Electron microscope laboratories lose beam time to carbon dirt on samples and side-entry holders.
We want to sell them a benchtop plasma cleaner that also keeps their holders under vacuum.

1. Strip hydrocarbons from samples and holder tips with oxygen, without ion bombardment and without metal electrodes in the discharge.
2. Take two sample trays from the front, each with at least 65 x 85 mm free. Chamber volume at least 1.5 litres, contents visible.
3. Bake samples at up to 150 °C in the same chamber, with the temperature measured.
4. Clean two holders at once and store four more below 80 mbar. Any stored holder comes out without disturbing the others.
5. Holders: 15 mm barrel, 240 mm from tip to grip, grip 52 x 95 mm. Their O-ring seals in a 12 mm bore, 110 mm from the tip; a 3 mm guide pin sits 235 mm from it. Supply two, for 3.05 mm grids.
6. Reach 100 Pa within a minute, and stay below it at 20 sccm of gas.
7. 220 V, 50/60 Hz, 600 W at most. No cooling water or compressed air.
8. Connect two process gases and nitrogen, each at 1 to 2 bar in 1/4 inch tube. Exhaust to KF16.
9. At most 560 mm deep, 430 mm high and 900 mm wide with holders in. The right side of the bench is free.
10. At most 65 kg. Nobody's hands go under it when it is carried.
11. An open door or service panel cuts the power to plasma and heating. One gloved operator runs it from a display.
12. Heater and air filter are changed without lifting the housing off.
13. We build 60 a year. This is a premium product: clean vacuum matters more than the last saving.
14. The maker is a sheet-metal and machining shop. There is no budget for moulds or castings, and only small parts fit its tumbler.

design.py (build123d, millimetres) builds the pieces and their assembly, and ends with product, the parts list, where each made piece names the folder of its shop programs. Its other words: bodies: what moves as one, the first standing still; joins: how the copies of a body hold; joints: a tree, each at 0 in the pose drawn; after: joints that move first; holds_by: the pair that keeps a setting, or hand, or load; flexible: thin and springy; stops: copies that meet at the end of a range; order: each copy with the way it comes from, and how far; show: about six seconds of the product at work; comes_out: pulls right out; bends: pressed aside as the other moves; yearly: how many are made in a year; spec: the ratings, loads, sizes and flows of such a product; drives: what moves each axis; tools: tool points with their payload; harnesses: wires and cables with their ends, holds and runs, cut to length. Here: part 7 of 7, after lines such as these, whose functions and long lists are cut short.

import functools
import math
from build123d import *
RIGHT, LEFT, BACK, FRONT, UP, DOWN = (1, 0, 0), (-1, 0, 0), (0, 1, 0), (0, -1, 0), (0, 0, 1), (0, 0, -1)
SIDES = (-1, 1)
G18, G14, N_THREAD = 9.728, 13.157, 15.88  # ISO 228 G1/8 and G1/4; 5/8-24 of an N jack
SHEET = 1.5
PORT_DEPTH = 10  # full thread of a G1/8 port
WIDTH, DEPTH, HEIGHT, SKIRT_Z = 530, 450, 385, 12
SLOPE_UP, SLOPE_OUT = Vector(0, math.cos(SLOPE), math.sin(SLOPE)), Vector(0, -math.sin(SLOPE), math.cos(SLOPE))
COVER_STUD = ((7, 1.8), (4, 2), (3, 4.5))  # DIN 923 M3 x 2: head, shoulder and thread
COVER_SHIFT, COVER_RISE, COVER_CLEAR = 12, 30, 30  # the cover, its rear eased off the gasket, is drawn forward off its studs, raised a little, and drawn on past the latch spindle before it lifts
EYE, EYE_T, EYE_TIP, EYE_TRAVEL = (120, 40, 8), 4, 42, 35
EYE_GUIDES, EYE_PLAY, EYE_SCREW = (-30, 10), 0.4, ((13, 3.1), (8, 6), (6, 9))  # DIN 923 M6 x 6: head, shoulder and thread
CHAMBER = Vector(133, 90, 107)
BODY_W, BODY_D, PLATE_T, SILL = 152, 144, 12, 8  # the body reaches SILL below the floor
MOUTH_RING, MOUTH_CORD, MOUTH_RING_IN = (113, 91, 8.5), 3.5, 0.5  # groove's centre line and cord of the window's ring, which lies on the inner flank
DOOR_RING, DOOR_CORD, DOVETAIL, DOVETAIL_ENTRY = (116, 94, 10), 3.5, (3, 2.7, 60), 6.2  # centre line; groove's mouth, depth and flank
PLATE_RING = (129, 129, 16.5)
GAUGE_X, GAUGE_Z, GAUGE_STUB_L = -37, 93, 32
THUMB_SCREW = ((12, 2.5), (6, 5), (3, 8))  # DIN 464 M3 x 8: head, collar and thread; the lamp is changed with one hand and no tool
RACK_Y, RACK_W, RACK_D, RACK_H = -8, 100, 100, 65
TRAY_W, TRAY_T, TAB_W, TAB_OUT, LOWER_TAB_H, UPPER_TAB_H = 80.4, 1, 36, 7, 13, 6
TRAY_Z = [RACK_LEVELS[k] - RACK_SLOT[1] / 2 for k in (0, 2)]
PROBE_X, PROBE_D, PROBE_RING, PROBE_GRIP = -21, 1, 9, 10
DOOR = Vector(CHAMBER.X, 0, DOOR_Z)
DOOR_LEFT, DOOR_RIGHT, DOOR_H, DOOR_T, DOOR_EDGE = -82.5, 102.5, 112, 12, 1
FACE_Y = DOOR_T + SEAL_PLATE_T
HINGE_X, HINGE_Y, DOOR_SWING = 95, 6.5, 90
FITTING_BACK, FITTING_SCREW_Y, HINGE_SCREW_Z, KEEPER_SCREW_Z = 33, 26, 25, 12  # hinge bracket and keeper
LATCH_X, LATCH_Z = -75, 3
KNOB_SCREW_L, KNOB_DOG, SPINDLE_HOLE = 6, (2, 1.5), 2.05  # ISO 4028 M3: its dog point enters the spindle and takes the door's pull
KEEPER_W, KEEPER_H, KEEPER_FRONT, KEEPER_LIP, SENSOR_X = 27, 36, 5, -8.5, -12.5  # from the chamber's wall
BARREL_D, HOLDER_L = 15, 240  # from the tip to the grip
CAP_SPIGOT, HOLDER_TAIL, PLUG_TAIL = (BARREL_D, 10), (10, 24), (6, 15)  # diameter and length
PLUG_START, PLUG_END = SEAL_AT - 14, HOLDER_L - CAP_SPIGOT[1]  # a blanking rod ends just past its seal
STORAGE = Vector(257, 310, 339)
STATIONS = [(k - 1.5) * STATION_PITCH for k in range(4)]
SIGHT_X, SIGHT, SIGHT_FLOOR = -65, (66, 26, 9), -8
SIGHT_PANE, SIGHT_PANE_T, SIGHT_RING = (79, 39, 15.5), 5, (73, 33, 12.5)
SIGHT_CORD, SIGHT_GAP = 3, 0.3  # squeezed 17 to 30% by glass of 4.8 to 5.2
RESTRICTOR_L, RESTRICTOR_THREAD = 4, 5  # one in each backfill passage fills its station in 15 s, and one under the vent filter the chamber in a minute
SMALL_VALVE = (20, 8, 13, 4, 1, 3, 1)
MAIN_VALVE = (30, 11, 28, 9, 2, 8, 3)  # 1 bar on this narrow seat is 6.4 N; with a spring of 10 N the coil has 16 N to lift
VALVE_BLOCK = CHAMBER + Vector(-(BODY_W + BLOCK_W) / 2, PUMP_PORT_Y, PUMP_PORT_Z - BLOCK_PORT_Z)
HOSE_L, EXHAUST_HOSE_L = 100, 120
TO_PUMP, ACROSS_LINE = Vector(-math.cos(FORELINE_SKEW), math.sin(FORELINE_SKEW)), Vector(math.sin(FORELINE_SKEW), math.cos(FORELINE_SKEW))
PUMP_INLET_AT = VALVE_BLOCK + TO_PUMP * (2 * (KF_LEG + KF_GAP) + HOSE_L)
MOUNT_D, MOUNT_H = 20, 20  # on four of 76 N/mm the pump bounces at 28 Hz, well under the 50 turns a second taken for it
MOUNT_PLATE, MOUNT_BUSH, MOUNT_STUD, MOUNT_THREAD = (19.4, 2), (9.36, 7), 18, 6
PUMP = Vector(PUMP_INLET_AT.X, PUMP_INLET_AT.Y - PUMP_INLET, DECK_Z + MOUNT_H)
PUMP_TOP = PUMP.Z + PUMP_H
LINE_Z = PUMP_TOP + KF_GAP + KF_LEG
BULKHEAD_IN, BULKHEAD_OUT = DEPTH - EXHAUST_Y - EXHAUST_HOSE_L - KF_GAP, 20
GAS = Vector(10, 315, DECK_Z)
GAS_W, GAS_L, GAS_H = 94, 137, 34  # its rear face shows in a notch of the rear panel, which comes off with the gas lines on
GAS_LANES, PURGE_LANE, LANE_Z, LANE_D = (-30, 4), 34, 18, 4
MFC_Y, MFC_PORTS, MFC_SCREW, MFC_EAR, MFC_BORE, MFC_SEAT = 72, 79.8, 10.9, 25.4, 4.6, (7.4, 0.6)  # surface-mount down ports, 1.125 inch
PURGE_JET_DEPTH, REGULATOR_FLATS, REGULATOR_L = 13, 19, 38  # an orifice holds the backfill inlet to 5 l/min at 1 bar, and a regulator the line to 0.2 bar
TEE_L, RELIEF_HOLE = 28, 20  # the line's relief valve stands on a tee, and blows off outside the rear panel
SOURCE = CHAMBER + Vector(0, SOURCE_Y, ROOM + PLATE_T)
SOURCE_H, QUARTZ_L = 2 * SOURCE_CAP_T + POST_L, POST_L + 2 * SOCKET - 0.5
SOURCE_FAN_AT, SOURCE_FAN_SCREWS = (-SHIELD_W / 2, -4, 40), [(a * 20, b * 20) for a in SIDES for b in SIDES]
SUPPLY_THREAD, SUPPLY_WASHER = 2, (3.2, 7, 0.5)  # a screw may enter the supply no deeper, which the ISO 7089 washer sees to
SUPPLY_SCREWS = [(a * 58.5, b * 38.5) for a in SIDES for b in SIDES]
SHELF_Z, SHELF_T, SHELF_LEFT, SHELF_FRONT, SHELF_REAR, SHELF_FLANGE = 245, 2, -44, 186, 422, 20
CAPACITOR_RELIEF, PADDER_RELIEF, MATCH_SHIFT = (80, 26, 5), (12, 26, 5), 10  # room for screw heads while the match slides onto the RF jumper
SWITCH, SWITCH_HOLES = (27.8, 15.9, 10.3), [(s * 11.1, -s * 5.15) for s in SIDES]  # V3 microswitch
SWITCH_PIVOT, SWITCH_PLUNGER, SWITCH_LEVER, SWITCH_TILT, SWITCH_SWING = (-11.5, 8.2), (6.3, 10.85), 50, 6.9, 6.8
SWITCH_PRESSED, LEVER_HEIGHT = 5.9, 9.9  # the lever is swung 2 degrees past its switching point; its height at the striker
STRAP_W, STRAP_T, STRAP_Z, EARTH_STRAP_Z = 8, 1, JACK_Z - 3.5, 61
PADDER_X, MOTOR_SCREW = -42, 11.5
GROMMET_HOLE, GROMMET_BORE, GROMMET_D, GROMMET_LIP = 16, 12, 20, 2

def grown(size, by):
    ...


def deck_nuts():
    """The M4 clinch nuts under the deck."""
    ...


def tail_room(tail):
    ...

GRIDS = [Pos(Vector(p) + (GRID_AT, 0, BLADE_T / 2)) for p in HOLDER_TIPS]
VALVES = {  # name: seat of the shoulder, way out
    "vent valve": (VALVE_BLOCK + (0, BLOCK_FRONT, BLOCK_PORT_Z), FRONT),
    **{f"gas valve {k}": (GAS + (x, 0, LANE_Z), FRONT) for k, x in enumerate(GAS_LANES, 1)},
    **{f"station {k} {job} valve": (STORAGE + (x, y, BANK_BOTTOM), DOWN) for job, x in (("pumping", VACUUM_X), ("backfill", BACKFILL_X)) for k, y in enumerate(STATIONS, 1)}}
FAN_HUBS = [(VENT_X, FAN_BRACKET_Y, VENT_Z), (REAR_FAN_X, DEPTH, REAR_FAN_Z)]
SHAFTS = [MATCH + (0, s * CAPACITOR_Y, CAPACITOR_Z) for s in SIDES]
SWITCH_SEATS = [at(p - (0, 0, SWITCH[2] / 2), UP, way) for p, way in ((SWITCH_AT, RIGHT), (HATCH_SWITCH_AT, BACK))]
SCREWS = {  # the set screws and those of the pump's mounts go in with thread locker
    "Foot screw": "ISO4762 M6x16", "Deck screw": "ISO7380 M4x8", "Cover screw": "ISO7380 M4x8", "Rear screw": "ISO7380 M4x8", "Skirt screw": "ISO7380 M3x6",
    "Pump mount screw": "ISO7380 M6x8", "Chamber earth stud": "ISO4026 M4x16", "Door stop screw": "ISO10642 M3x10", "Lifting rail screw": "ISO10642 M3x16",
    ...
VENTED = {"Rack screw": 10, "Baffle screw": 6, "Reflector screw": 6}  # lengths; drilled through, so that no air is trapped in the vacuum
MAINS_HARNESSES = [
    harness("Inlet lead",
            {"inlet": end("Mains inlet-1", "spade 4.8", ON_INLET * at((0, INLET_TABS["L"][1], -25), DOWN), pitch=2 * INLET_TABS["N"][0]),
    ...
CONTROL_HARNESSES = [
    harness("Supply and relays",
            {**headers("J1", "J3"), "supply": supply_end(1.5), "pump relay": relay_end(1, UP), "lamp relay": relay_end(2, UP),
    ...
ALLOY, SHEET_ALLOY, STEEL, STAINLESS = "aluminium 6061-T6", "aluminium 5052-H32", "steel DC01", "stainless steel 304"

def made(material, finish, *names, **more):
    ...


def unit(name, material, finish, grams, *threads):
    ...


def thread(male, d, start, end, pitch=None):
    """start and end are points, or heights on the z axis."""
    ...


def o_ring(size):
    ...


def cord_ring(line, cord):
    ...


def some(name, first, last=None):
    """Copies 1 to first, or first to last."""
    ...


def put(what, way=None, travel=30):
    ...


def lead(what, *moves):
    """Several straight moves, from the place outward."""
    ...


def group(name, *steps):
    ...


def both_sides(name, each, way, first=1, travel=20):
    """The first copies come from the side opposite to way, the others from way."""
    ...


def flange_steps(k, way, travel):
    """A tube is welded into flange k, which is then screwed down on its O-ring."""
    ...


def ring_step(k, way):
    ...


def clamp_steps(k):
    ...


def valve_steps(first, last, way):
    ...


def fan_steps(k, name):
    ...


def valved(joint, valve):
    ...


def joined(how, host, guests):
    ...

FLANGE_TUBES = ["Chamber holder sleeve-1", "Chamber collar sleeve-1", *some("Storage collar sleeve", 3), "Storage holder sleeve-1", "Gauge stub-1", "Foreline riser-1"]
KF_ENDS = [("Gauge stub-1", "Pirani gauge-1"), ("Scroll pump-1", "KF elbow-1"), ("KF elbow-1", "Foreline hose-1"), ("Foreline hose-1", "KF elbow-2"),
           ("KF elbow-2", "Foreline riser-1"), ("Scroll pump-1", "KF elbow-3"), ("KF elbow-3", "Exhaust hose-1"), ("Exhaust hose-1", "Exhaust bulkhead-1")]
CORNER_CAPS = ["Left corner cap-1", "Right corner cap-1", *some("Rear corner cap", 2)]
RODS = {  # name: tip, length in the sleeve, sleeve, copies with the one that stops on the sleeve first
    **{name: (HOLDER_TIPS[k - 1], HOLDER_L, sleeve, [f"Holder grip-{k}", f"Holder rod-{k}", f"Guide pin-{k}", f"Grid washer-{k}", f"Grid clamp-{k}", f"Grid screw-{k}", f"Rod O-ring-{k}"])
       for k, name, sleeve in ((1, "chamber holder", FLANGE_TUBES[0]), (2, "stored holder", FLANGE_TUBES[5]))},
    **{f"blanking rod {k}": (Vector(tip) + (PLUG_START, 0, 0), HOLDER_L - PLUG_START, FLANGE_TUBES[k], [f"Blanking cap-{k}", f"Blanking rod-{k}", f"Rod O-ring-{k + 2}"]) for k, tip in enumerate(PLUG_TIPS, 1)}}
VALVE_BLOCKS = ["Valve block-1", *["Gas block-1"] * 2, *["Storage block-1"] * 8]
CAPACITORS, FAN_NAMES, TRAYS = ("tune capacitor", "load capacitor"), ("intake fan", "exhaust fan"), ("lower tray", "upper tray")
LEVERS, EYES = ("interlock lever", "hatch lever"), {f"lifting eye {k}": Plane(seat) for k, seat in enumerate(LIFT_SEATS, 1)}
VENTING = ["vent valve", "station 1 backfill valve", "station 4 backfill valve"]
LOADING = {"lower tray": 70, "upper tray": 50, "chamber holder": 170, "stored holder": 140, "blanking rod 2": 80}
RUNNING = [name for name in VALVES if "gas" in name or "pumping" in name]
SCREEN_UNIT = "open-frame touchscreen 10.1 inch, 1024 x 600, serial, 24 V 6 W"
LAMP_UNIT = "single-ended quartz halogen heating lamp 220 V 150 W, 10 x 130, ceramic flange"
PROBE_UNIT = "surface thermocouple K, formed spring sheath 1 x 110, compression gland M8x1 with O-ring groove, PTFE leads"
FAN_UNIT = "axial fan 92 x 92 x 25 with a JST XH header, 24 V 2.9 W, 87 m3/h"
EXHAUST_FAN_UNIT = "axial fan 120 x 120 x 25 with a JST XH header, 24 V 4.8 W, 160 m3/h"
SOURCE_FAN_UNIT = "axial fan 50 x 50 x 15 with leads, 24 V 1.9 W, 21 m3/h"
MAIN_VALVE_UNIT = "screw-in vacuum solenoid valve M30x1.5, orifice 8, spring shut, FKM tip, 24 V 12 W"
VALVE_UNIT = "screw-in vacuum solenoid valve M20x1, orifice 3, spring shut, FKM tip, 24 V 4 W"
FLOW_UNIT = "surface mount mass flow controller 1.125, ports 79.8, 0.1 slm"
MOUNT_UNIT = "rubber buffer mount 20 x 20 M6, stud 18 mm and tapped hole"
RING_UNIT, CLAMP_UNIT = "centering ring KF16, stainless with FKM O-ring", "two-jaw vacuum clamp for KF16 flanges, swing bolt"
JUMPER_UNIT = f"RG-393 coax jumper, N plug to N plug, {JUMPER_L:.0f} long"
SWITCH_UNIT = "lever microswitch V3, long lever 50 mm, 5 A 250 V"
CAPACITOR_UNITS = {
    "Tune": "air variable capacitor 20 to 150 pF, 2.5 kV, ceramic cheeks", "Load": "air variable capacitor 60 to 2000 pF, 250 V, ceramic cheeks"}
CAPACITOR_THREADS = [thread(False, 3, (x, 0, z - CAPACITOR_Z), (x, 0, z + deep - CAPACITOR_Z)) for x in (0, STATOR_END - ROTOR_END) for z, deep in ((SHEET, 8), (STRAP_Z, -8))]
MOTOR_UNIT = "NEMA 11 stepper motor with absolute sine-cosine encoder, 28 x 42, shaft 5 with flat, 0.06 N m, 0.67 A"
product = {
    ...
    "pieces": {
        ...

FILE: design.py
        **made("foam", "grey foam", "Roof gasket"),
        **made(ALLOY, "#2c2c2c paint", "Door"),
        **made(ALLOY, "aluminium", "Chamber body", "Chamber floor", "Chamber lid", "Lamp gland", "Rack base", "Rack side", "Rack pull", "Door seal plate",
               "Door stop", "Hinge bracket", "Hinge arm", "Latch knob", "Storage block", "Valve block", "Gas block", "Source base", "Source head", "Lifting rail"),
        **made(ALLOY, "aluminium", "Latch keeper", threads=[thread(False, 8, (SENSOR_X, FITTING_BACK, 0), (SENSOR_X, FACE_Y + 1, 0), 1)]),
        **made(SHEET_ALLOY, "aluminium", "Ion baffle", "Reflector", "Lower tray", "Upper tray", "Source shield", "Source back plate", "Match case", "Match lid", "Shelf"),
        **made(STAINLESS, "stainless", "Latch spindle", "Latch pawl", "Grid clamp", "Port flange", "Gauge stub", "Foreline riser", "Exhaust bulkhead",
               "Chamber holder sleeve", "Chamber collar sleeve", "Storage holder sleeve", "Storage collar sleeve"),
        **made("stainless steel 316L", "stainless", "Storage tube", "Backfill tube"),
        **made(ALLOY, "nickel", "Holder rod", threads=[thread(True, HOLDER_TAIL[0], HOLDER_L + 3, HOLDER_L + HOLDER_TAIL[1])]),
        **made(ALLOY, "nickel", "Blanking rod", threads=[thread(True, PLUG_TAIL[0], PLUG_END + 2, PLUG_END + PLUG_TAIL[1])]),
        **made("acetal (POM)", "#f2f1ec plastic", "Holder grip", threads=[thread(False, HOLDER_TAIL[0], 0, tail_room(HOLDER_TAIL))]),
        **made("acetal (POM)", "#f2f1ec plastic", "Blanking cap", threads=[thread(False, PLUG_TAIL[0], -CAP_SPIGOT[1], tail_room(PLUG_TAIL) - CAP_SPIGOT[1])]),
        **made("acetal (POM)", "black plastic", "Hinge bush"),
        **made("borosilicate glass 3.3", "clear", "Door window", "Storage window"),
        **made("quartz glass", "clear", "Lamp well", "Source tube"),
        **made("PTFE", "white plastic", "Door cushion", "Storage cushion", "Well cushion"),
        **made("PEEK", "#b9a98c plastic", "Coil post", "Capacitor coupling", "Rack runner"),
        **made("copper", "copper", "RF coil", "Input strap", "Output strap", "Earth strap"),
        **made("brass C360", "silver", "Coil earth post"),
        **made("FR4", "green", "Controller board"),

        **{name: {"bought": size, "material": "stainless steel A2", "finish": "stainless"} for name, size in SCREWS.items()},
        **{name: unit(f"vented vacuum screw M3 x {length}, A2, centre hole 0.8, {'countersunk' if name == 'Rack screw' else 'button'} head", "stainless steel A2", "stainless", 0.5,
                      thread(True, 3, 0, -length)) for name, length in VENTED.items()},
        **{name: {"bought": "CLINCH M3"} for name in ("Port plate nut", "Hatch nut", "Lap nut", "Match lid nut", "Inlet nut")},
        **{name: {"bought": "CLINCH M4"} for name in ("Deck nut", "Lug nut", "Rear nut", "Shelf nut", "Web nut", "Source fan nut", "Striker nut")},
        **{name: {"bought": "ISO4032 M4"} for name in ("Fascia nut", "Earth post nut", "Striker lock nut")},
        "Foot nut": {"bought": "CLINCH M6"},
        **{name: {"bought": "ISO4032 M3"} for name in ("Strap nut", "Switch nut")},
        "Fan nut": {"bought": "ISO10511 M4"},
        "Pump mount nut": unit("hexagon flange nut M6 with nylon insert, DIN 6926", "steel, class 8", "zinc steel", 4.3, thread(False, 6, 0, 7.2)),
        "Supply washer": {"bought": "ISO7089 M3"},
        "Sensor nut": {"bought": "ISO4035 M8x1"},
        "Earth stud": {"bought": "STUD M4x16"},
        "Switch stud": {"bought": "STUD M3x16"},
        "Board standoff": {"bought": "STANDOFF M3x12"},
        "Hinge pin": unit("hardened dowel pin 4 m6 x 16, steel, ISO 8734", "hardened steel, 60 HRC", "ground steel", 1.6),
        "Keeper dowel": {"bought": "ISO2338 4x10"},
        "Knob set screw": unit("set screw M3 x 6 with dog point, ISO 4028, A2", "stainless steel A2", "stainless", 0.25, thread(True, 3, 0, KNOB_DOG[1] - KNOB_SCREW_L)),
        "Lamp screw": unit("knurled thumb screw M3 x 8, high, DIN 464, stainless", "stainless steel A2", "stainless", 3.6, thread(True, 3, 0, -THUMB_SCREW[2][1])),
        "Cover shoulder screw": unit("pan head shoulder screw M3 x 2, DIN 923, A2", "stainless steel A2", "stainless", 0.9, thread(True, 3, 0, -COVER_STUD[2][1])),
        "Eye shoulder screw": unit("pan head shoulder screw M6 x 6, DIN 923, A2", "stainless steel A2", "stainless", 7.2, thread(True, 6, 0, -EYE_SCREW[2][1])),
        "Latch washer": {"bought": "ISO7089 M6"},
        "Grid washer": unit("spacer washer for 3 mm TEM grids, 3 x 2.2 x 0.3", "stainless steel 316", "stainless", 0.01),
        "Guide pin": {"bought": "ISO2338 3x10", "material": "stainless steel A2", "finish": "stainless"},
        "Wave washer": {"bought": "DIN137 M6"},  # drawn flat
        "Eye wave washer": {"bought": "DIN137 M8"},  # drawn flat
        "Thrust washer": unit("PTFE washer 6.2 x 9.5 x 0.5", "PTFE", "white plastic", 0.05),
        "Fascia stud": unit("weld stud M4 x 10, ISO 13918 PT, AlMg3", SHEET_ALLOY, "aluminium", 0.4, thread(True, 4, 1, 10)),
        "Cover earth stud": unit("weld stud M4 x 10, ISO 13918 PT, steel 4.8, copper plated", "mild steel S235", "copper", 1.1, thread(True, 4, 1, 10)),
        "Cover lock pin": unit("plain weld pin 5 x 30, ISO 13918 UT, steel, copper plated", "mild steel S235", "copper", 4.7),
        "Foot": unit("rubber foot 38 x 25, screw hole M6, 36 kg", "rubber", "black rubber", 28),

        "Chamber O-ring": cord_ring(PLATE_RING, 3),
        "Door O-ring": cord_ring(DOOR_RING, DOOR_CORD),
        "Door window O-ring": cord_ring(grown(MOUTH_RING, -MOUTH_RING_IN), MOUTH_CORD),
        "Storage window O-ring": cord_ring(SIGHT_RING, SIGHT_CORD),
        "Flange O-ring": o_ring("24x2"),
        "Well O-ring": o_ring("24x2"),
        "Probe O-ring": o_ring("9x1.5"),
        "Rod O-ring": o_ring("9.5x1.5"),
        "Valve block O-ring": o_ring("15x2"),
        "Valve O-ring": o_ring("21x1.5"),
        "Pumping valve O-ring": o_ring("31x1.5"),
        "Source O-ring": o_ring("36x2"),
        "Tube O-ring": o_ring("33.5x2"),

        "Scroll pump": unit("oil-free scroll vacuum pump 50 l/min, 0.1 mbar, KF16, flat foot, 220 V 120 W", "aluminium and cast iron", "grey paint", 9980),
        "Pump mount base": unit(MOUNT_UNIT, "zinc steel", "zinc steel", 5.8, thread(False, 6, MOUNT_H, MOUNT_H - MOUNT_THREAD)),

        "Pump mount rubber": unit(MOUNT_UNIT, "rubber, 55 shore a", "black rubber", 5.6),
        "Pump mount stud": unit(MOUNT_UNIT, "zinc steel", "zinc steel", 8.6, thread(True, 6, 0, -MOUNT_STUD)),
        "KF elbow": unit("radius elbow KF16, 90 degrees, legs 40", STAINLESS, "stainless", 85),
        "Foreline hose": unit(f"vacuum bellows hose KF16, {HOSE_L} long", "stainless steel 316", "stainless", 63),
        "Exhaust hose": unit(f"vacuum bellows hose KF16, {EXHAUST_HOSE_L} long", "stainless steel 316", "stainless", 85),
        "Centering ring": unit(RING_UNIT, STAINLESS, "stainless", 2.5),
        "Centering ring seal": unit(RING_UNIT, "rubber FKM", "black rubber", 2.7),
        "KF clamp half": unit(CLAMP_UNIT, "aluminium", "aluminium", 25),
        "KF clamp nut half": unit(CLAMP_UNIT, "aluminium", "aluminium", 32),
        "Pirani gauge": unit("vacuum gauge KF16, Pirani", STAINLESS, "grey paint", 107),
        "Pressure transmitter": unit("capacitive absolute pressure transmitter G1/4, 0 to 100 mbar, 0.1% of span, overload 4 bar, 4-20 mA limited at 20.5, M12, FKM seal",
                                     "stainless steel 316", "stainless", 95, thread(True, G14, 0, -12)),
        "Pumping valve coil": unit(MAIN_VALVE_UNIT, "stainless steel 430 and copper", "black paint", 330, thread(True, 30, 0, -MAIN_VALVE[1])),
        "Pumping valve plunger": unit(MAIN_VALVE_UNIT, "stainless steel 430", "stainless", 70),
        "Valve coil": unit(VALVE_UNIT, "stainless steel 430 and copper", "black paint", 105, thread(True, 20, 0, -SMALL_VALVE[1])),
        "Valve plunger": unit(VALVE_UNIT, "stainless steel 430", "stainless", 12),
        "Vent filter": unit("sintered stainless vent filter G1/8, 5 micron", "stainless steel 316", "stainless", 12, thread(True, G18, 0, -8)),
        "Gallery plug": unit("screw plug DIN908 G1/8, stainless, FKM seal", "stainless steel 316", "stainless", 7, thread(True, G18, 0, -8)),
        "Relief valve": unit("relief valve G1/8, opens at 0.3 bar, FKM seat", "stainless steel 316", "stainless", 20, thread(True, G18, 0, -8)),
        "Chamber relief valve": unit("relief valve G1/8, opens at 0.07 bar, vacuum tight, FKM seat", "stainless steel 316", "stainless", 20, thread(True, G18, 0, -8)),
        **{name: unit("screw-in orifice M4 x 4, bore 0.6", "stainless steel 316", "stainless", 0.3, thread(True, 4, 0, -RESTRICTOR_L)) for name in ("Vent restrictor", "Inlet restrictor")},
        "Backfill regulator": unit("preset in-line gas regulator G1/8, 0.2 bar, non-relieving, inlet to 10 bar, oil-free, FKM seat", "brass, nickel plated", "nickel", 70,
                                   thread(True, G18, 0, -8), thread(False, G18, REGULATOR_L, REGULATOR_L - PORT_DEPTH)),
        "Backfill restrictor": unit("screw-in sintered flow restrictor M3 x 4, 0.3 l/min at 1.2 bar", "stainless steel 316", "stainless", 0.17,
                                    thread(True, 3, 0, -RESTRICTOR_L)),  # its porous core is drawn as a bore
        "Gas tube": {**unit("PTFE tube 1/4 x 5/32 inch, cut to 510", "PTFE", "white plastic", 21), "flexible": True},
        "Tube fitting": unit("compression fitting 1/4 inch to G1/8, FKM seal", "stainless steel 316", "stainless", 26, thread(True, G18, 0, -8)),
        "Tube elbow": unit("positionable compression elbow 1/4 inch to G1/8, FKM seal", "stainless steel 316", "stainless", 38, thread(True, G18, 0, -8)),
        "Tube tee": unit("positionable street tee G1/8 with a 1/4 inch compression branch, FKM seal", "stainless steel 316", "stainless", 46,
                         thread(True, G18, 0, -8), thread(False, G18, TEE_L, TEE_L - 8.5)),
        "Flow controller": unit(FLOW_UNIT, "stainless steel 316", "stainless", 458),
        "Flow controller case": unit(FLOW_UNIT, "aluminium sheet and electronics", "grey paint", 280),
        "Down port seal": unit("FKM down port seal 7.2 x 4.6", "rubber FKM", "black rubber", 0.05),

        "Touchscreen": unit(SCREEN_UNIT, "glass", "#e3eaf8 plastic", 250),
        "Touchscreen case": unit(SCREEN_UNIT, "steel and electronics", "dark grey paint", 350),
        "Heating lamp": unit(LAMP_UNIT, "quartz glass", "#ff9a3c plastic", 12),
        "Lamp base": unit(LAMP_UNIT, "ceramic steatite", "white", 10),
        "Thermocouple": unit(PROBE_UNIT, "stainless steel", "stainless", 19, thread(True, 8, 0, -8, 1)),
        "Thermocouple sheath": {**unit(PROBE_UNIT, "stainless steel", "stainless", 0.5), "flexible": True},
        "Thermal cutout": unit("bimetal thermal cut-out, opens at 80 C, self-holding until the supply is off, fixed flange, 250 V 10 A", "phenolic", "black plastic", 6),
        "Door interlock sensor": unit("inductive sensor M8x1 x 35, flush, 2 mm, PNP 24 V 200 mA, to 100 C, cable", "brass, nickel plated", "nickel", 12, thread(True, 8, 0, 30, 1)),
        "Vacuum switch": unit("vacuum switch G1/8, closes at -0.7 bar, FKM diaphragm and seal, JST XH header, 30 V 1 A", "stainless steel 316", "stainless", 70, thread(True, G18, 0, -8)),
        "Fan frame": unit(FAN_UNIT, "pbt, glass-filled", "black plastic", 50),
        "Fan rotor": unit(FAN_UNIT, "pbt, glass-filled, on a steel ring magnet", "dark grey plastic", 34),
        "Exhaust fan frame": unit(EXHAUST_FAN_UNIT, "pbt, glass-filled", "black plastic", 95),
        "Exhaust fan rotor": unit(EXHAUST_FAN_UNIT, "pbt, glass-filled, on a steel ring magnet", "dark grey plastic", 65),
        "Fan guard": unit("wire guard for a 120 mm fan, holes 105 apart", "zinc steel", "zinc steel", 34),
        "Intake fan guard": unit("wire guard for a 92 mm fan, holes 82.5 apart", "zinc steel", "zinc steel", 22),
        "Source fan frame": unit(SOURCE_FAN_UNIT, "pbt, glass-filled", "black plastic", 15),
        "Source fan rotor": unit(SOURCE_FAN_UNIT, "pbt, glass-filled, on a steel ring magnet", "dark grey plastic", 11),
        "Panel interlock switch": unit(SWITCH_UNIT, "pbt", "black plastic", 6.1),
        "Panel interlock lever": unit(SWITCH_UNIT, STAINLESS, "stainless", 1),
        "Mains inlet": unit("IEC appliance inlet with switch and fuse, C14, 10 A, screwed", "pa6", "black plastic", 30),
        "Line filter": unit("mains line filter 250 V 6 A, tabs 6.3", "tinned steel", "tin", 110),
        "Power supply": unit("enclosed power supply 24 V 150 W, 6.5 A, 159 x 97 x 30", "aluminium", "aluminium", 480, *[thread(False, 3, (*p, 0), (*p, SUPPLY_THREAD)) for p in SUPPLY_SCREWS]),
        "Solid state relay": unit("solid state relay 250 V AC 10 A, control 24 V DC, touch-safe terminals", "potted, on aluminium", "white plastic", 103),
        "DIN rail": unit("top hat rail 35 x 7.5, 120 long", "zinc steel", "zinc steel", 41),
        "Interlock contactor": unit("three-pole contactor 9 A, 45 wide, screw terminals, coil 24 V DC 2.4 W with suppressor", "PA6-GF30 V0", "light grey plastic", 130),
        "Rail terminal": unit("feed-through rail terminal with bridge shaft, 2.5 mm2, 24 A", "PA6-GF30 V0", "light grey plastic", 7.3),
        **{name: unit(f"plug-in bridge for rail terminals, {ways}-way, pitch 5.2, 24 A", "PA6 on copper", "red plastic", 0.7 * ways) for name, ways in (("Supply bridge", 3), ("Earth bridge", 2))},
        **{name: {**unit(f"rubber grommet for a {GROMMET_HOLE} mm hole, {GROMMET_HOLE} x {GROMMET_BORE}, {sheet} mm panel", "rubber", "black rubber", 1.4), "flexible": True}
           for name, sheet in (("Web grommet", SHEET), ("Leg grommet", SHELF_T))},
        "Earth nut": unit("hexagon nut M4 with captive toothed lock washer", "zinc steel", "zinc steel", 0.9, thread(False, 4, 0, 3.7)),
        "Earth tab": unit("earthing tab 6.3 x 0.8, angled, for an M4 stud", "brass, tinned", "tin", 0.8),
        "Tie saddle": unit("cable tie saddle mount 15 x 9.5, for an M3 screw, heat stabilised", "PA66", "black plastic", 0.6),
        "Rail end clamp": unit("screw end clamp for 35 mm rail, 6 wide", "PA6-GF30 V0", "light grey plastic", 9),
        "RF generator": unit("RF generator module 13.56 MHz, 0 to 100 W, air cooled, 220 V 170 W", "aluminium and electronics", "dark grey paint", 2400),
        "RF detector": unit("RF phase and magnitude detector 13.56 MHz, BNC, bulkhead 5/8-24", "brass, nickel plated", "nickel", 70, thread(True, N_THREAD, 0, -6)),
        "N jack": unit("N bulkhead jack 5/8-24, PTFE, solder cup", "brass", "nickel", 30, thread(True, N_THREAD, 0, 18)),
        "Jack nut": unit("panel nut 5/8-24, 19 across flats", "brass", "nickel", 3, thread(False, N_THREAD, 0, 3)),
        "RF jumper": unit(JUMPER_UNIT, "silvered copper, PTFE and FEP", "#b98a5a plastic", 21),
        "RF jumper plug": unit(JUMPER_UNIT, "brass", "nickel", 32, thread(False, N_THREAD, 0, 8)),
        **{f"{job} capacitor stator": unit(name, "aluminium and steatite", "aluminium", 110, *CAPACITOR_THREADS) for job, name in CAPACITOR_UNITS.items()},
        **{f"{job} capacitor rotor": unit(name, "aluminium and brass", "brass", 50) for job, name in CAPACITOR_UNITS.items()},
        "Fixed capacitor": unit("ceramic RF capacitor 680 pF 5 kV, M3 posts", "brass and ceramic", "#b5532f paint", 30,
                                thread(False, 3, 0, 8), thread(False, 3, STRAP_Z - SHEET, STRAP_Z - SHEET - 8)),
        "Series capacitor": unit("ceramic RF plate capacitor 150 pF 5%, 5 kV, 15 A, 40 x 5, band terminals", "ceramic and silvered copper", "#b5532f paint", 26),
        "Match motor case": unit(MOTOR_UNIT, "laminated steel and aluminium", "black paint", 115,
                                 *[thread(False, 2.5, (a * MOTOR_SCREW, b * MOTOR_SCREW, 0), (a * MOTOR_SCREW, b * MOTOR_SCREW, -4.5)) for a in SIDES for b in SIDES]),
        "Match motor shaft": unit(MOTOR_UNIT, "stainless steel 303", "ground steel", 6),
    },
    "bodies": {
        "frame": ["Deck-1"],
        "door": ["Door-1", "Door cushion-1", "Door window-1", "Door window O-ring-1", "Door seal plate-1", *some("Seal plate screw", 10), *some("Hinge bush", 2),
                 "Door stop-1", *some("Door stop screw", 2)],
        "latch": ["Latch spindle-1", "Latch pawl-1", "Latch knob-1", "Knob set screw-1", *some("Thrust washer", 2), "Latch washer-1", "Wave washer-1"],
        **{name: [f"{name.capitalize()}-1"] for name in TRAYS},
        **{name: rod[3] for name, rod in RODS.items()},
        "pumping valve": ["Pumping valve plunger-1"],
        **{name: [f"Valve plunger-{k}"] for k, name in enumerate(VALVES, 1)},
        **{name: [f"{name.capitalize()} rotor-1", f"Capacitor coupling-{k}", f"Match motor shaft-{k}", *some("Coupling set screw", 2 * k - 1, 2 * k)] for k, name in enumerate(CAPACITORS, 1)},
        "intake fan": ["Fan rotor-1"],
        "exhaust fan": ["Exhaust fan rotor-1"],
        "source fan": ["Source fan rotor-1"],
        **{name: [f"Panel interlock lever-{k}"] for k, name in enumerate(LEVERS, 1)},
        **{name: [f"Lifting eye-{k}"] for k, name in enumerate(EYES, 1)},
    },
    "joins": [
        # TIG seams, ground flush; tacked strips; spot-welded lugs; stud welds
        *joined("weld", "Cover wall-1", ["Cover roof-1", *CORNER_CAPS[:3], "Front seam strip-1", *some("Cover lug", 3), "Cover earth stud-1"]),
        *joined("weld", "Cover roof-1", [*CORNER_CAPS, "Seam strip-1"]),
        *joined("weld", "Side panel-1", [*some("Cover lug", 4, 6), "Cover earth stud-3"]),
        *joined("weld", "Rear panel-1", ["Cover earth stud-2", "Cover lock pin-1"]),
        ["Cover earth stud-4", "Service hatch-1", "weld"],
        *joined("weld", "Fascia-1", some("Fascia stud", 6)),
        # TIG from the vacuum side
        *[[tube, f"Port flange-{k}", "weld"] for k, tube in enumerate(FLANGE_TUBES, 1)],
        ["Latch pawl-1", "Latch spindle-1", "weld"],  # a 1 mm TIG fillet round the spindle's head
        # Self-clinching parts: the sheet flows into their undercut shanks, which are drawn plain
        *joined("press", "Deck-1", some("Foot nut", 4) + some("Deck nut", len(deck_nuts())) + some("Lug nut", 2) + some("Earth stud", 7) + some("Switch stud", 3, 4)),
        *joined("press", "Cover wall-1", some("Rear nut", 3) + some("Hatch nut", 6)),
        *joined("press", "Side panel-1", some("Rear nut", 4, 6) + some("Port plate nut", 2, 9)),
        ["Port plate nut-1", "Front seam strip-1", "press"],
        *joined("press", "Rear panel-1", [*some("Inlet nut", 2), "Striker nut-1"]),
        ["Striker nut-2", "Service hatch-1", "press"],
        ["Rear nut-7", "Cover roof-1", "press"],
        *joined("press", "Storage stand-1", some("Web nut", 6)),
        *joined("press", "Shelf-1", some("Shelf nut", 5) + some("Board standoff", 6) + some("Switch stud", 2)),
        *joined("press", "Match case-1", some("Match lid nut", 4)),
        *joined("press", "Source shield-1", some("Lap nut", 2) + some("Source fan nut", 4)),
        # Press fits
        *joined("press", "Door-1", some("Hinge bush", 2)),
        *[[f"Hinge pin-{k}", f"Hinge arm-{k}", "press"] for k in (1, 2)],
        ["Keeper dowel-1", "Chamber body-1", "press"],
        *[[f"Guide pin-{k}", f"Holder rod-{k}", "press"] for k in (1, 2)],
        *[["Rack base-1", name, "rests"] for name in some("Rack runner", 2)],
        ["Intake collar-1", "Fan frame-1", "glue"],
        ["Roof gasket-1", "Window plate-1", "glue"],
        ["Door O-ring-1", "Chamber body-1", "snap"],  # the soft ring is squeezed in behind the lips of its dovetail groove
        # Compression fittings, each drawn as one piece: the nut swages a ferrule onto the tube and can be undone
        *joined("crimp", "Gas tube-1", some("Tube fitting", 2)),
        *joined("crimp", "Storage tube-1", some("Tube elbow", 2)),
        *joined("crimp", "Backfill tube-1", ["Tube fitting-6", "Tube tee-1"]),
        *joined("solder", "RF coil-1", ["N jack-1", "Coil earth post-1"]),
        ["Output strap-1", "N jack-2", "solder"],
        ["Input strap-1", "RF detector-1", "solder"],
        *[[bridge, f"Rail terminal-{k}", "snap"] for bridge, k in (("Supply bridge-1", 2), ("Supply bridge-2", 5), ("Earth bridge-1", 7))],  # spring pins hold by friction
        *joined("snap", "Storage stand-1", some("Web grommet", 3)),
        ["Leg grommet-1", "Shelf-1", "snap"],
        *joined("clamp", "DIN rail-1", some("Rail end clamp", 2)),
        *[[f"KF clamp {half}-{k}", end, "clamp"] for k, ends in enumerate(KF_ENDS, 1) for end in ends for half in ("half", "nut half")],  # the halves are hinged together
    ],
    "joints": [
        {"name": "door", "type": "hinge", "on": "frame", "moves": "door", "at": DOOR + (HINGE_X, HINGE_Y, 0), "axis": UP, "range": [0, DOOR_SWING], "after": {"latch": 90}, "holds_by": "hand"},
        {"name": "latch", "type": "hinge", "on": "door", "moves": "latch", "at": DOOR + (LATCH_X, DOOR_T / 2, LATCH_Z), "axis": BACK, "range": [0, 90], "holds_by": ["Wave washer-1", "Door-1"]},
        *[{"name": name, "type": "slide", "on": "frame", "moves": name, "at": CHAMBER + (0, RACK_Y, z), "axis": FRONT, "range": [0, RACK_D], "comes_out": True,
           "after": {"latch": 90, "door": DOOR_SWING}} for name, z in zip(TRAYS, TRAY_Z)],
        *[{"name": name, "type": "slide", "on": "frame", "moves": name, "at": Vector(tip) + (length - 40, 0, 0), "axis": RIGHT, "range": [0, length], "comes_out": True,
           "holds_by": [copies[-1], sleeve]} for name, (tip, length, sleeve, copies) in RODS.items()],
        {"name": "pumping valve", "type": "slide", "on": "frame", "moves": "pumping valve", "at": VALVE_BLOCK, "axis": DOWN, "range": [0, MAIN_VALVE[6]]},
        *[{"name": name, "type": "slide", "on": "frame", "moves": name, "at": seat, "axis": way, "range": [0, SMALL_VALVE[6]]} for name, (seat, way) in VALVES.items()],
        *[{"name": name, "type": "hinge", "on": "frame", "moves": name, "at": p, "axis": RIGHT, "range": [-90, 90]} for name, p in zip(CAPACITORS, SHAFTS)],
        *[{"name": name, "type": "hinge", "on": "frame", "moves": name, "at": Vector(p) - (0, 10, 0), "axis": BACK} for name, p in zip(FAN_NAMES, FAN_HUBS)],
        {"name": "source fan", "type": "hinge", "on": "frame", "moves": "source fan", "at": SOURCE + SOURCE_FAN_AT - (6, 0, 0), "axis": RIGHT},
        *[{"name": name, "type": "hinge", "on": "frame", "moves": name, "at": (seat * Pos(*SWITCH_PIVOT, SWITCH[2] / 2)).position, "axis": DOWN,
           "range": [0, SWITCH_SWING - SWITCH_PRESSED]} for name, seat in zip(LEVERS, SWITCH_SEATS)],  # the overtravel that is left with rear panel and hatch on
        *[{"name": name, "type": "slide", "on": "frame", "moves": name, "at": seat.origin - (0, 0, EYE_T / 2), "axis": seat.x_dir, "range": [0, EYE_TRAVEL],
           "holds_by": [f"Eye wave washer-{2 * k}", f"Lifting eye-{k}"]} for k, (name, seat) in enumerate(EYES.items(), 1)],
    ],
    "stops": [
        {"joint": "door", "at": 0, "between": ["Door seal plate-1", "Chamber body-1"]},
        {"joint": "door", "at": DOOR_SWING, "between": ["Door stop-1", "Hinge bracket-1"]},
        {"joint": "latch", "at": 0, "between": ["Latch pawl-1", "Door seal plate-1"]},
        {"joint": "latch", "at": 90, "between": ["Latch pawl-1", "Door seal plate-1"]},
        *[{"joint": name, "at": 0, "between": [f"{name.capitalize()}-1", "Chamber body-1"]} for name in TRAYS],
        *[{"joint": name, "at": 0, "between": [copies[0], sleeve]} for name, (_, _, sleeve, copies) in RODS.items()],
        *[{"joint": name, "at": 0, "between": [f"Panel interlock lever-{k}", f"Interlock striker-{k}"]} for k, name in enumerate(LEVERS, 1)],
        *[{"joint": name, "at": end, "between": [f"Lifting eye-{k}", f"Eye shoulder screw-{guide}"]}
          for k, name in enumerate(EYES, 1) for end, guide in ((0, 2 * k), (EYE_TRAVEL, 2 * k - 1))],
        {"joint": "pumping valve", "at": 0, "between": ["Pumping valve plunger-1", "Valve block-1"]},
        {"joint": "pumping valve", "at": MAIN_VALVE[6], "between": ["Pumping valve plunger-1", "Pumping valve coil-1"]},
        *[{"joint": name, "at": end, "between": [f"Valve plunger-{k}", other]}
          for k, (name, seat) in enumerate(zip(VALVES, VALVE_BLOCKS), 1) for end, other in ((0, seat), (SMALL_VALVE[6], f"Valve coil-{k}"))],
    ],
    "bends": [["Thermocouple sheath-1", "Upper tray-1"]],
    "drives": [
        {"joint": "pumping valve", "by": ["Pumping valve coil-1", "Pumping valve plunger-1"], "rated": 20, "peak": 30, "speed": 100, "brake": False},
        *[{"joint": name, "by": [f"Valve coil-{k}", f"Valve plunger-{k}"], "rated": 5, "peak": 8, "speed": 65, "brake": False} for k, name in enumerate(VALVES, 1)],
        *[{"joint": name, "by": [f"Match motor case-{k}", f"Match motor shaft-{k}"], "rated": 0.04, "peak": 0.06, "speed": 90, "brake": False} for k, name in enumerate(CAPACITORS, 1)],
    ],
    "tools": [  # payloads
        {"on": "Upper tray-1", "at": CHAMBER + (PROBE_X, RACK_Y, TRAY_Z[1] + TRAY_T), "payload_kg": 0.2},
        {"on": "Lower tray-1", "at": CHAMBER + (4, RACK_Y + 4, TRAY_Z[0] + TRAY_T), "payload_kg": 0.2},
        {"on": "Holder rod-1", "at": GRIDS[0].position, "payload_kg": 0.001},
    ],
    "harnesses": MAINS_HARNESSES + CONTROL_HARNESSES,  # the ends on cover and panels are connected as these go on
    "order": [
        # Deck
        put("Deck-1"), put(some("Foot nut", 4), UP), put(some("Deck nut", len(deck_nuts())) + some("Lug nut", 2) + some("Earth stud", 7) + some("Switch stud", 3, 4), DOWN), put(some("Foot", 4), DOWN), put(some("Foot screw", 4), DOWN, 40),
        *[put([f"Pump mount base-{k}", f"Pump mount rubber-{k}", f"Pump mount stud-{k}"], UP) for k in (1, 2, 3, 4)], put(some("Pump mount screw", 4), DOWN),
        put("Corner guard-2", DOWN, 20), put(some("Guard screw", 3, 4), DOWN, 20), put(some("Cover shoulder screw", 2), UP),
        put(some("Lifting rail", 4), DOWN), put(some("Lifting rail screw", 8), DOWN), put(some("Lifting eye", 4), DOWN), put(some("Eye wave washer", 8), DOWN), put(some("Eye shoulder screw", 8), DOWN),
        put(["Panel interlock switch-2", "Panel interlock lever-2"], UP), put(some("Switch nut", 3, 4), UP), put("Line filter-1", UP), put(some("Deck screw", 17, 18), UP, 40),

        # Chamber, built and leak tested on the bench
        group("rack", put("Rack base-1"), put([*some("Rack side", 2), "Rack pull-1"], UP), put(some("Rack screw", 6), DOWN)),
        group("source", put("Source base-1"), put("Tube O-ring-1", UP), put(some("Coil post", 3), UP), put(some("Post screw", 3), DOWN), put("Source O-ring-1", DOWN)),
        group("source head", put("Source head-1"), put("Tube O-ring-2", DOWN)),
        group("shield", put("Source shield-1"), *both_sides("Lap nut", 1, LEFT, travel=10), put(some("Source fan nut", 4), RIGHT, 10)),
        group("back plate", put("Source back plate-1"), put(["N jack-1", "Coil earth post-1"], FRONT), put(["Jack nut-1", "Earth post nut-1"], BACK)),
        group("lid", put("Chamber lid-1"), put(["Ion baffle-1", "Reflector-1"], DOWN), put(some("Baffle screw", 2) + some("Reflector screw", 2), DOWN),
              put("@source", UP), put(some("Source screw", 3), UP, 80), put("Source tube-1", UP, 80), put("RF coil-1", UP, 80),
              put("@source head", UP), put(some("Post screw", 4, 6), UP), put("@back plate", BACK), put(some("Back plate screw", 2), BACK),
              put("@shield", UP, 110), put(some("Shield screw", 7), UP), *both_sides("Lap screw", 1, RIGHT), put("Tube fitting-1", BACK, 50),
              put(["Source fan frame-1", "Source fan rotor-1"], LEFT), put(some("Source fan screw", 4), LEFT),
              put("Thermal cutout-1", UP), put(some("Cutout screw", 2), UP), put(some("Tie saddle", 3), UP), put(some("Saddle screw", 3), UP), put("Chamber O-ring-2", DOWN)),
        group("valve block", put("Valve block-1"), put("Pumping valve O-ring-1", DOWN), put(["Pumping valve coil-1", "Pumping valve plunger-1"], DOWN, 40),
              *valve_steps(1, 1, FRONT), put("Vent restrictor-1", UP), put("Vent filter-1", UP), put("Tie saddle-4", LEFT), put("Saddle screw-4", LEFT),
              put("Tube elbow-1", BACK), *flange_steps(8, UP, 20), put("Valve block O-ring-1", RIGHT)),
        *[group(f"hinge arm {k}", put(f"Hinge arm-{k}"), put(f"Hinge pin-{k}", way)) for k, way in ((1, DOWN), (2, UP))],
        group("latch", put("Latch spindle-1"), put("Latch pawl-1", FRONT, 40)),
        group("door", put("Door-1"), put("Wave washer-1", BACK), put("Latch washer-1", BACK),
              put("Door cushion-1", BACK), put("Door window-1", BACK), put("Door window O-ring-1", BACK), put("Door seal plate-1", BACK),
              put("Door stop-1", BACK), put(some("Seal plate screw", 10) + some("Door stop screw", 2), BACK), put("Thrust washer-1", BACK), put("@latch", BACK, 40),
              *both_sides("Hinge bush", 1, UP), put("@hinge arm 1", DOWN), put("@hinge arm 2", UP), put("Hinge bracket-1", BACK), *both_sides("Hinge arm screw", 2, UP, travel=30)),
        group("keeper", put("Latch keeper-1"), put("Door interlock sensor-1", BACK), put("Sensor nut-1", BACK)),
        group("floor", put("Chamber floor-1"), put(some("Rack runner", 2), UP), put(some("Rack screw", 7, 10), UP)),
        group("chamber", put("Chamber body-1"), put("Keeper dowel-1", LEFT), put("Chamber O-ring-1", DOWN), put("@floor", DOWN), put(some("Floor screw", 4), DOWN),
              put(some("Chamber bracket", 2), DOWN), put(some("Bracket screw", 4), DOWN, 80), put("@rack", UP, 130), put(["Lower tray-1", "Upper tray-1"], FRONT, 130),
              put("Well O-ring-1", LEFT), put("Lamp well-1", LEFT, 140), put("Well cushion-1", LEFT), put("Lamp gland-1", LEFT), put(some("Gland screw", 2), LEFT),
              put(["Heating lamp-1", "Lamp base-1"], LEFT, 140), put(some("Lamp screw", 2), LEFT),
              put("@lid", UP), put(some("Lid screw", 4), UP), *flange_steps(7, BACK, 40), ring_step(1, BACK), put("Pirani gauge-1", BACK), *clamp_steps(1),
              put("Probe O-ring-1", BACK), put(["Thermocouple-1", "Thermocouple sheath-1"], BACK, 110), put("@valve block", LEFT, 60), put(some("Valve block screw", 3), LEFT, 60),
              put("Door O-ring-1", FRONT), put("@door", FRONT), put(some("Hinge screw", 2), RIGHT, 40), put("@keeper", LEFT), put(some("Keeper screw", 2), LEFT, 40),
              put("Chamber earth stud-1", RIGHT), put("Chamber relief valve-1", RIGHT), put("Vacuum switch-1", RIGHT)),
        put("@chamber", UP, 60), put(some("Deck screw", 4), UP, 12),

        # Gas
        put("Gas tube-1", BACK, 15),
        group("gas block", put("Gas block-1"), put("Gallery plug-1", RIGHT), put("Tube fitting-2", FRONT), *valve_steps(2, 3, FRONT), put("Inlet restrictor-1", BACK),
              put(some("Tube fitting", 3, 5), BACK), put("Backfill regulator-1", UP), put("Tube fitting-6", UP), put(some("Down port seal", 4), UP),
              *[put([f"Flow controller-{k}", f"Flow controller case-{k}"], UP) for k in (1, 2)], put(some("Flow controller screw", 8), UP, 140)),
        put("@gas block", BACK, 200), put(some("Gas block screw", 2), UP, 50),

        # Generator, mains parts, shelf, controller and match
        put("RF generator-1", BACK, 230), put(some("Deck screw", 5, 8), UP, 15),
        group("rail", put("DIN rail-1"), put("Interlock contactor-1", BACK, 110), *[put(name, BACK, 60) for name in some("Rail terminal", 8)],
              *both_sides("Rail end clamp", 1, BACK), put([*some("Supply bridge", 2), "Earth bridge-1"], RIGHT)),
        group("stand", put("Storage stand-1"), put(some("Web nut", 6), LEFT), put(some("Web grommet", 3), LEFT), put("Power supply-1", RIGHT, 120),
              put(some("Supply washer", 4), LEFT), put(some("Supply screw", 4), LEFT), put(some("Solid state relay", 2), RIGHT, 120),
              put(some("Relay screw", 4), RIGHT, 120), put("@rail", RIGHT, 120), put(some("Rail screw", 2), RIGHT, 120)),
        put("@stand", UP, 330), put(some("Deck screw", 9, 12), UP, 20),
        group("shelf", put("Shelf-1"), put(some("Shelf nut", 2), LEFT), put(some("Shelf nut", 3, 5), DOWN), put(some("Board standoff", 6), DOWN), put("Leg grommet-1", RIGHT),
              put(some("Switch stud", 2), UP), put(["Panel interlock switch-1", "Panel interlock lever-1"], DOWN), put(some("Switch nut", 2), DOWN)),
        put("@shelf", UP, 330), put(some("Deck screw", 13, 14), UP, 20), put(some("Shelf screw", 2), RIGHT, 120),
        put("Controller board-1", UP, 100), put(some("Board screw", 6), UP, 100), put(["RF jumper-1", *some("RF jumper plug", 2)], BACK),
        group("match", put("Match case-1"), *both_sides("Match lid nut", 2, FRONT, travel=10), put("N jack-2", BACK), put("Jack nut-2", FRONT),
              put("RF detector-1", LEFT), put("Jack nut-3", RIGHT),
              *[put([f"Match motor case-{k}", f"Match motor shaft-{k}"], LEFT) for k in (1, 2)], put(some("Motor screw", 8), RIGHT), put(some("Capacitor coupling", 2), RIGHT),
              lead(["Tune capacitor stator-1", "Tune capacitor rotor-1"], (10.5, 0, 0), (0, 8, 0), (0, 0, 80)),
              lead(["Load capacitor stator-1", "Load capacitor rotor-1"], (10.5, 0, 0), (0, 0, 80)),
              lead("Fixed capacitor-1", (3, 0, 0), (0, 0, 80)), put(some("Capacitor screw", 5), DOWN), put(some("Coupling set screw", 4), UP, 50),
              lead("Input strap-1", (8, 0, 0), (0, 0, 30)), lead("Output strap-1", (0, 8, 0), (0, 0, 30)), put("Earth strap-1", UP),
              put("Series capacitor-1", UP), put(some("Strap screw", 5), UP), put("Strap screw-6", BACK), put("Strap nut-1", FRONT, 10)),
        lead("@match", (0, MATCH_SHIFT, 0), (0, 0, 120)), put(some("Match screw", 3), UP, 90), put("Match lid-1", UP), *both_sides("Match lid screw", 2, BACK),

        # Storage bank
        group("bank", put("Storage block-1"), put(some("Storage window O-ring", 4), UP), put(some("Storage window", 4), UP), put(some("Storage cushion", 4), UP),
              put("Window plate-1", UP), put(some("Window plate screw", 10), UP), put(some("Pressure transmitter", 4), LEFT),
              put(some("Backfill restrictor", 4), DOWN), *valve_steps(4, 11, DOWN),
              put("Tube elbow-2", FRONT), put("Gallery plug-3", FRONT), put("Tube tee-1", BACK), put("Relief valve-1", BACK), put("Gallery plug-2", BACK), put("Roof gasket-1", UP)),
        put("@bank", UP, 100), *both_sides("Bank screw", 2, BACK, travel=12),

        # Pump, foreline and exhaust
        group("intake fan", put("Fan bracket-1"), put("Intake fan guard-1", BACK), *fan_steps(1, "Fan"), put("Intake collar-1", FRONT)), put("@intake fan", UP, 60), put(some("Deck screw", 15, 16), UP, 110),
        put("Scroll pump-1", UP, 340), put(some("Pump mount nut", 4), UP, 12),
        group("foreline", put("Foreline hose-1"), ring_step(3, TO_PUMP), put("KF elbow-1", TO_PUMP), *clamp_steps(3), ring_step(4, -TO_PUMP), put("KF elbow-2", -TO_PUMP), *clamp_steps(4)),
        ring_step(2, UP), ring_step(5, UP), put("@foreline", UP, 120), *clamp_steps(2),
        lead("KF clamp half-5", (0, -32, 0), (5, 0, 0), (0, 0, 120)), lead("KF clamp nut half-5", (0, 32, 0), (15, 0, 0), (0, 0, 120)),
        group("exhaust", put("Exhaust hose-1"), ring_step(7, FRONT), put("KF elbow-3", FRONT), *clamp_steps(7), ring_step(8, BACK), put("Exhaust bulkhead-1", BACK), *clamp_steps(8)),
        ring_step(6, UP), put("@exhaust", UP, 120), *clamp_steps(6), put(["Storage tube-1", "Backfill tube-1"], UP, 320),
        lead(some("Earth nut", 2), (0, 0, 15), (70, 0, 0)), put("Earth nut-3", UP, 15), lead("Earth nut-4", (0, 0, 15), (0, 40, 0)),
        put(some("Earth nut", 5, 7), UP, 15), put("Earth nut-12", RIGHT),

        # Sleeves; the whole vacuum system is leak tested before the covers go on
        *[step for k in range(1, 7) for step in flange_steps(k, RIGHT, 70)],

        # Side panel, cover and rear panel
        group("fascia", put("Fascia-1"), put(some("Fascia stud", 6), -SLOPE_OUT)),
        group("side panel", put("Side panel-1"), put([*some("Cover lug", 4, 6), "Cover earth stud-3"], LEFT),
              put(some("Rear nut", 4, 6), FRONT, 10), put(some("Port plate nut", 2, 9), LEFT, 10)),
        put("@side panel", RIGHT, 220), lead("Cover screw-1", (0, 0, 15), (0, -130, 0)), lead("Cover screw-2", (0, 0, 45), (0, 60, 0), (-40, 0, 0), (0, 100, 0)),
        put("Cover screw-3", FRONT), put("Earth nut-10", LEFT, 15),
        put("Port plate-1", RIGHT, 140), put(some("Port plate screw", 2, 9), RIGHT),
        group("cover", put("Cover wall-1"), put(some("Cover lug", 3), DOWN, 50), put(["Cover earth stud-1", *some("Hatch nut", 6)], RIGHT), put("Cover roof-1", UP, 120),
              put(CORNER_CAPS[:2], SLOPE_OUT), put(CORNER_CAPS[2:], UP), put(["Front seam strip-1", "Seam strip-1"], LEFT), put("Port plate nut-1", LEFT, 10),
              put([*some("Rear nut", 3), "Rear nut-7"], FRONT, 10),
              put("@fascia", SLOPE_OUT), put("Screen bezel-1", -SLOPE_OUT), put("Screen gasket-1", -SLOPE_OUT),
              put(["Touchscreen-1", "Touchscreen case-1"], -SLOPE_OUT), put(some("Screen clamp", 2), -SLOPE_OUT), put(some("Fascia nut", 6), -SLOPE_OUT)),
        lead("@cover", (0, -COVER_SHIFT, 0), (0, 0, COVER_RISE), (0, COVER_SHIFT - COVER_CLEAR, 0), (0, 0, 400)), put(some("Skirt screw", 5, 7), LEFT), put("Port plate screw-1", RIGHT),
        *[group(f"striker {k}", put(f"Interlock striker-{k}"), put(f"Striker lock nut-{k}", way)) for k, way in ((1, BACK), (2, LEFT))],
        group("hatch", put("Service hatch-1"), put(["Cover earth stud-4", "Striker nut-2"], RIGHT), put("Earth tab-2", RIGHT), put("Earth nut-11", RIGHT), put("@striker 2", RIGHT)),
        lead("Earth nut-8", (30, 0, 0), (0, 0, -20), (20, 0, 0), (0, 60, 0)), put("@hatch", LEFT), put(some("Hatch screw", 6), LEFT),
        lead("Corner guard-1", (34, 0, 0), (0, 60, 0)), put(some("Guard screw", 2), UP, 20),
        group("rear panel", put("Rear panel-1"), put(["Cover earth stud-2", "Cover lock pin-1", *some("Inlet nut", 2), "Striker nut-1"], FRONT), put("Earth tab-1", FRONT),
              put("Earth nut-9", FRONT), put("@striker 1", FRONT), put("Mains inlet-1", BACK, 40), put(some("Inlet screw", 2), BACK), put("Fan guard-1", BACK), *fan_steps(2, "Exhaust fan")),
        put("@rear panel", BACK, 60), put(some("Rear screw", 7) + some("Skirt screw", 4) + some("Bulkhead screw", 4), BACK),

        # Knob and rods, from outside
        put("Thrust washer-2", FRONT), put("Latch knob-1", FRONT), put("Knob set screw-1", DOWN),
        *[group(f"holder {k}", put(f"Holder rod-{k}"), put(f"Guide pin-{k}", DOWN), put(f"Rod O-ring-{k}", LEFT, 110), put(f"Holder grip-{k}", RIGHT, 50),
                put(f"Grid washer-{k}", UP), put(f"Grid clamp-{k}", UP), put(f"Grid screw-{k}", UP)) for k in (1, 2)],
        *[group(f"blank {k}", put(f"Blanking rod-{k}"), put(f"Rod O-ring-{k + 2}", LEFT, 110), put(f"Blanking cap-{k}", RIGHT)) for k in (1, 2, 3, 4)],
        *[put(f"@blank {k}", RIGHT, HOLDER_L + 10) for k in (1, 2, 3, 4)], *[put(f"@holder {k}", RIGHT, HOLDER_L + 10) for k in (1, 2)],
    ],
    "show": [
        {"move": {"latch": 90, **dict.fromkeys(VENTING, SMALL_VALVE[6])}, "seconds": 0.4},
        {"move": {"door": DOOR_SWING}, "seconds": 0.8},
        {"move": LOADING, "seconds": 1},
        {"move": dict.fromkeys(LOADING, 0), "seconds": 1},
        {"move": {"door": 0}, "seconds": 0.8},
        {"move": {"latch": 0, **dict.fromkeys(VENTING, 0)}, "seconds": 0.4},
        {"move": {"pumping valve": MAIN_VALVE[6], **dict.fromkeys(RUNNING, SMALL_VALVE[6])}, "seconds": 0.3},
        {"move": {"tune capacitor": 60, "load capacitor": -45, "intake fan": 1440, "exhaust fan": 1440, "source fan": 1440}, "seconds": 1},
        {"light": True, "seconds": 1},
    ],
    "spec": {
        "size": [790, 500, None], "grams": 50000,
        "volts": 220, "watts": 500, "mbar": 0.8, "range_c": [20, 150], "meets": ["O2 plasma"], "hot": {"Heating lamp-1": 400, "Exhaust bulkhead-1": 45},  # both estimated
        "flows": [
            {"of": "air", "bar": -1, "in": CHAMBER + (0, 0, 90), "out": [PUMP.X, PUMP_INLET_AT.Y, PUMP_TOP - 10], **valved("pumping valve", MAIN_VALVE), "bore": 5},
            {"of": "oxygen", "bar": 1, "in": GAS + (GAS_LANES[0], GAS_L + 15, LANE_Z), "out": SOURCE + (0, 0, SOURCE_H / 2), **valved("gas valve 1", SMALL_VALVE), "bore": 1},
            {"of": "nitrogen", "bar": 0.2, "in": GAS + (PURGE_LANE, GAS_L + 15, LANE_Z), "out": STORAGE + (SIGHT_X, STATIONS[3], 20),
             **valved("station 4 backfill valve", SMALL_VALVE), "bore": 1}],
        "vacuum": ["Chamber body-1", "Chamber floor-1", "Chamber lid-1", "Door seal plate-1", "Door window-1", "Lamp well-1", "Source tube-1", "Storage block-1", "Valve block-1"],
        "mates": [["Exhaust bulkhead-1", "KF16 flange", [PUMP.X, DEPTH + BULKHEAD_OUT, LINE_Z], BACK],
                  ["Foreline riser-1", "KF16 flange", [VALVE_BLOCK.X, VALVE_BLOCK.Y, PUMP_TOP], UP],
                  ["Gauge stub-1", "KF16 flange", CHAMBER + (GAUGE_X, BODY_D / 2 + GAUGE_STUB_L, GAUGE_Z), BACK],
                  *[["Gas block-1", "MFC down port 80 base", GAS + (x, MFC_Y, GAS_H), UP] for x in GAS_LANES]],
    },
}
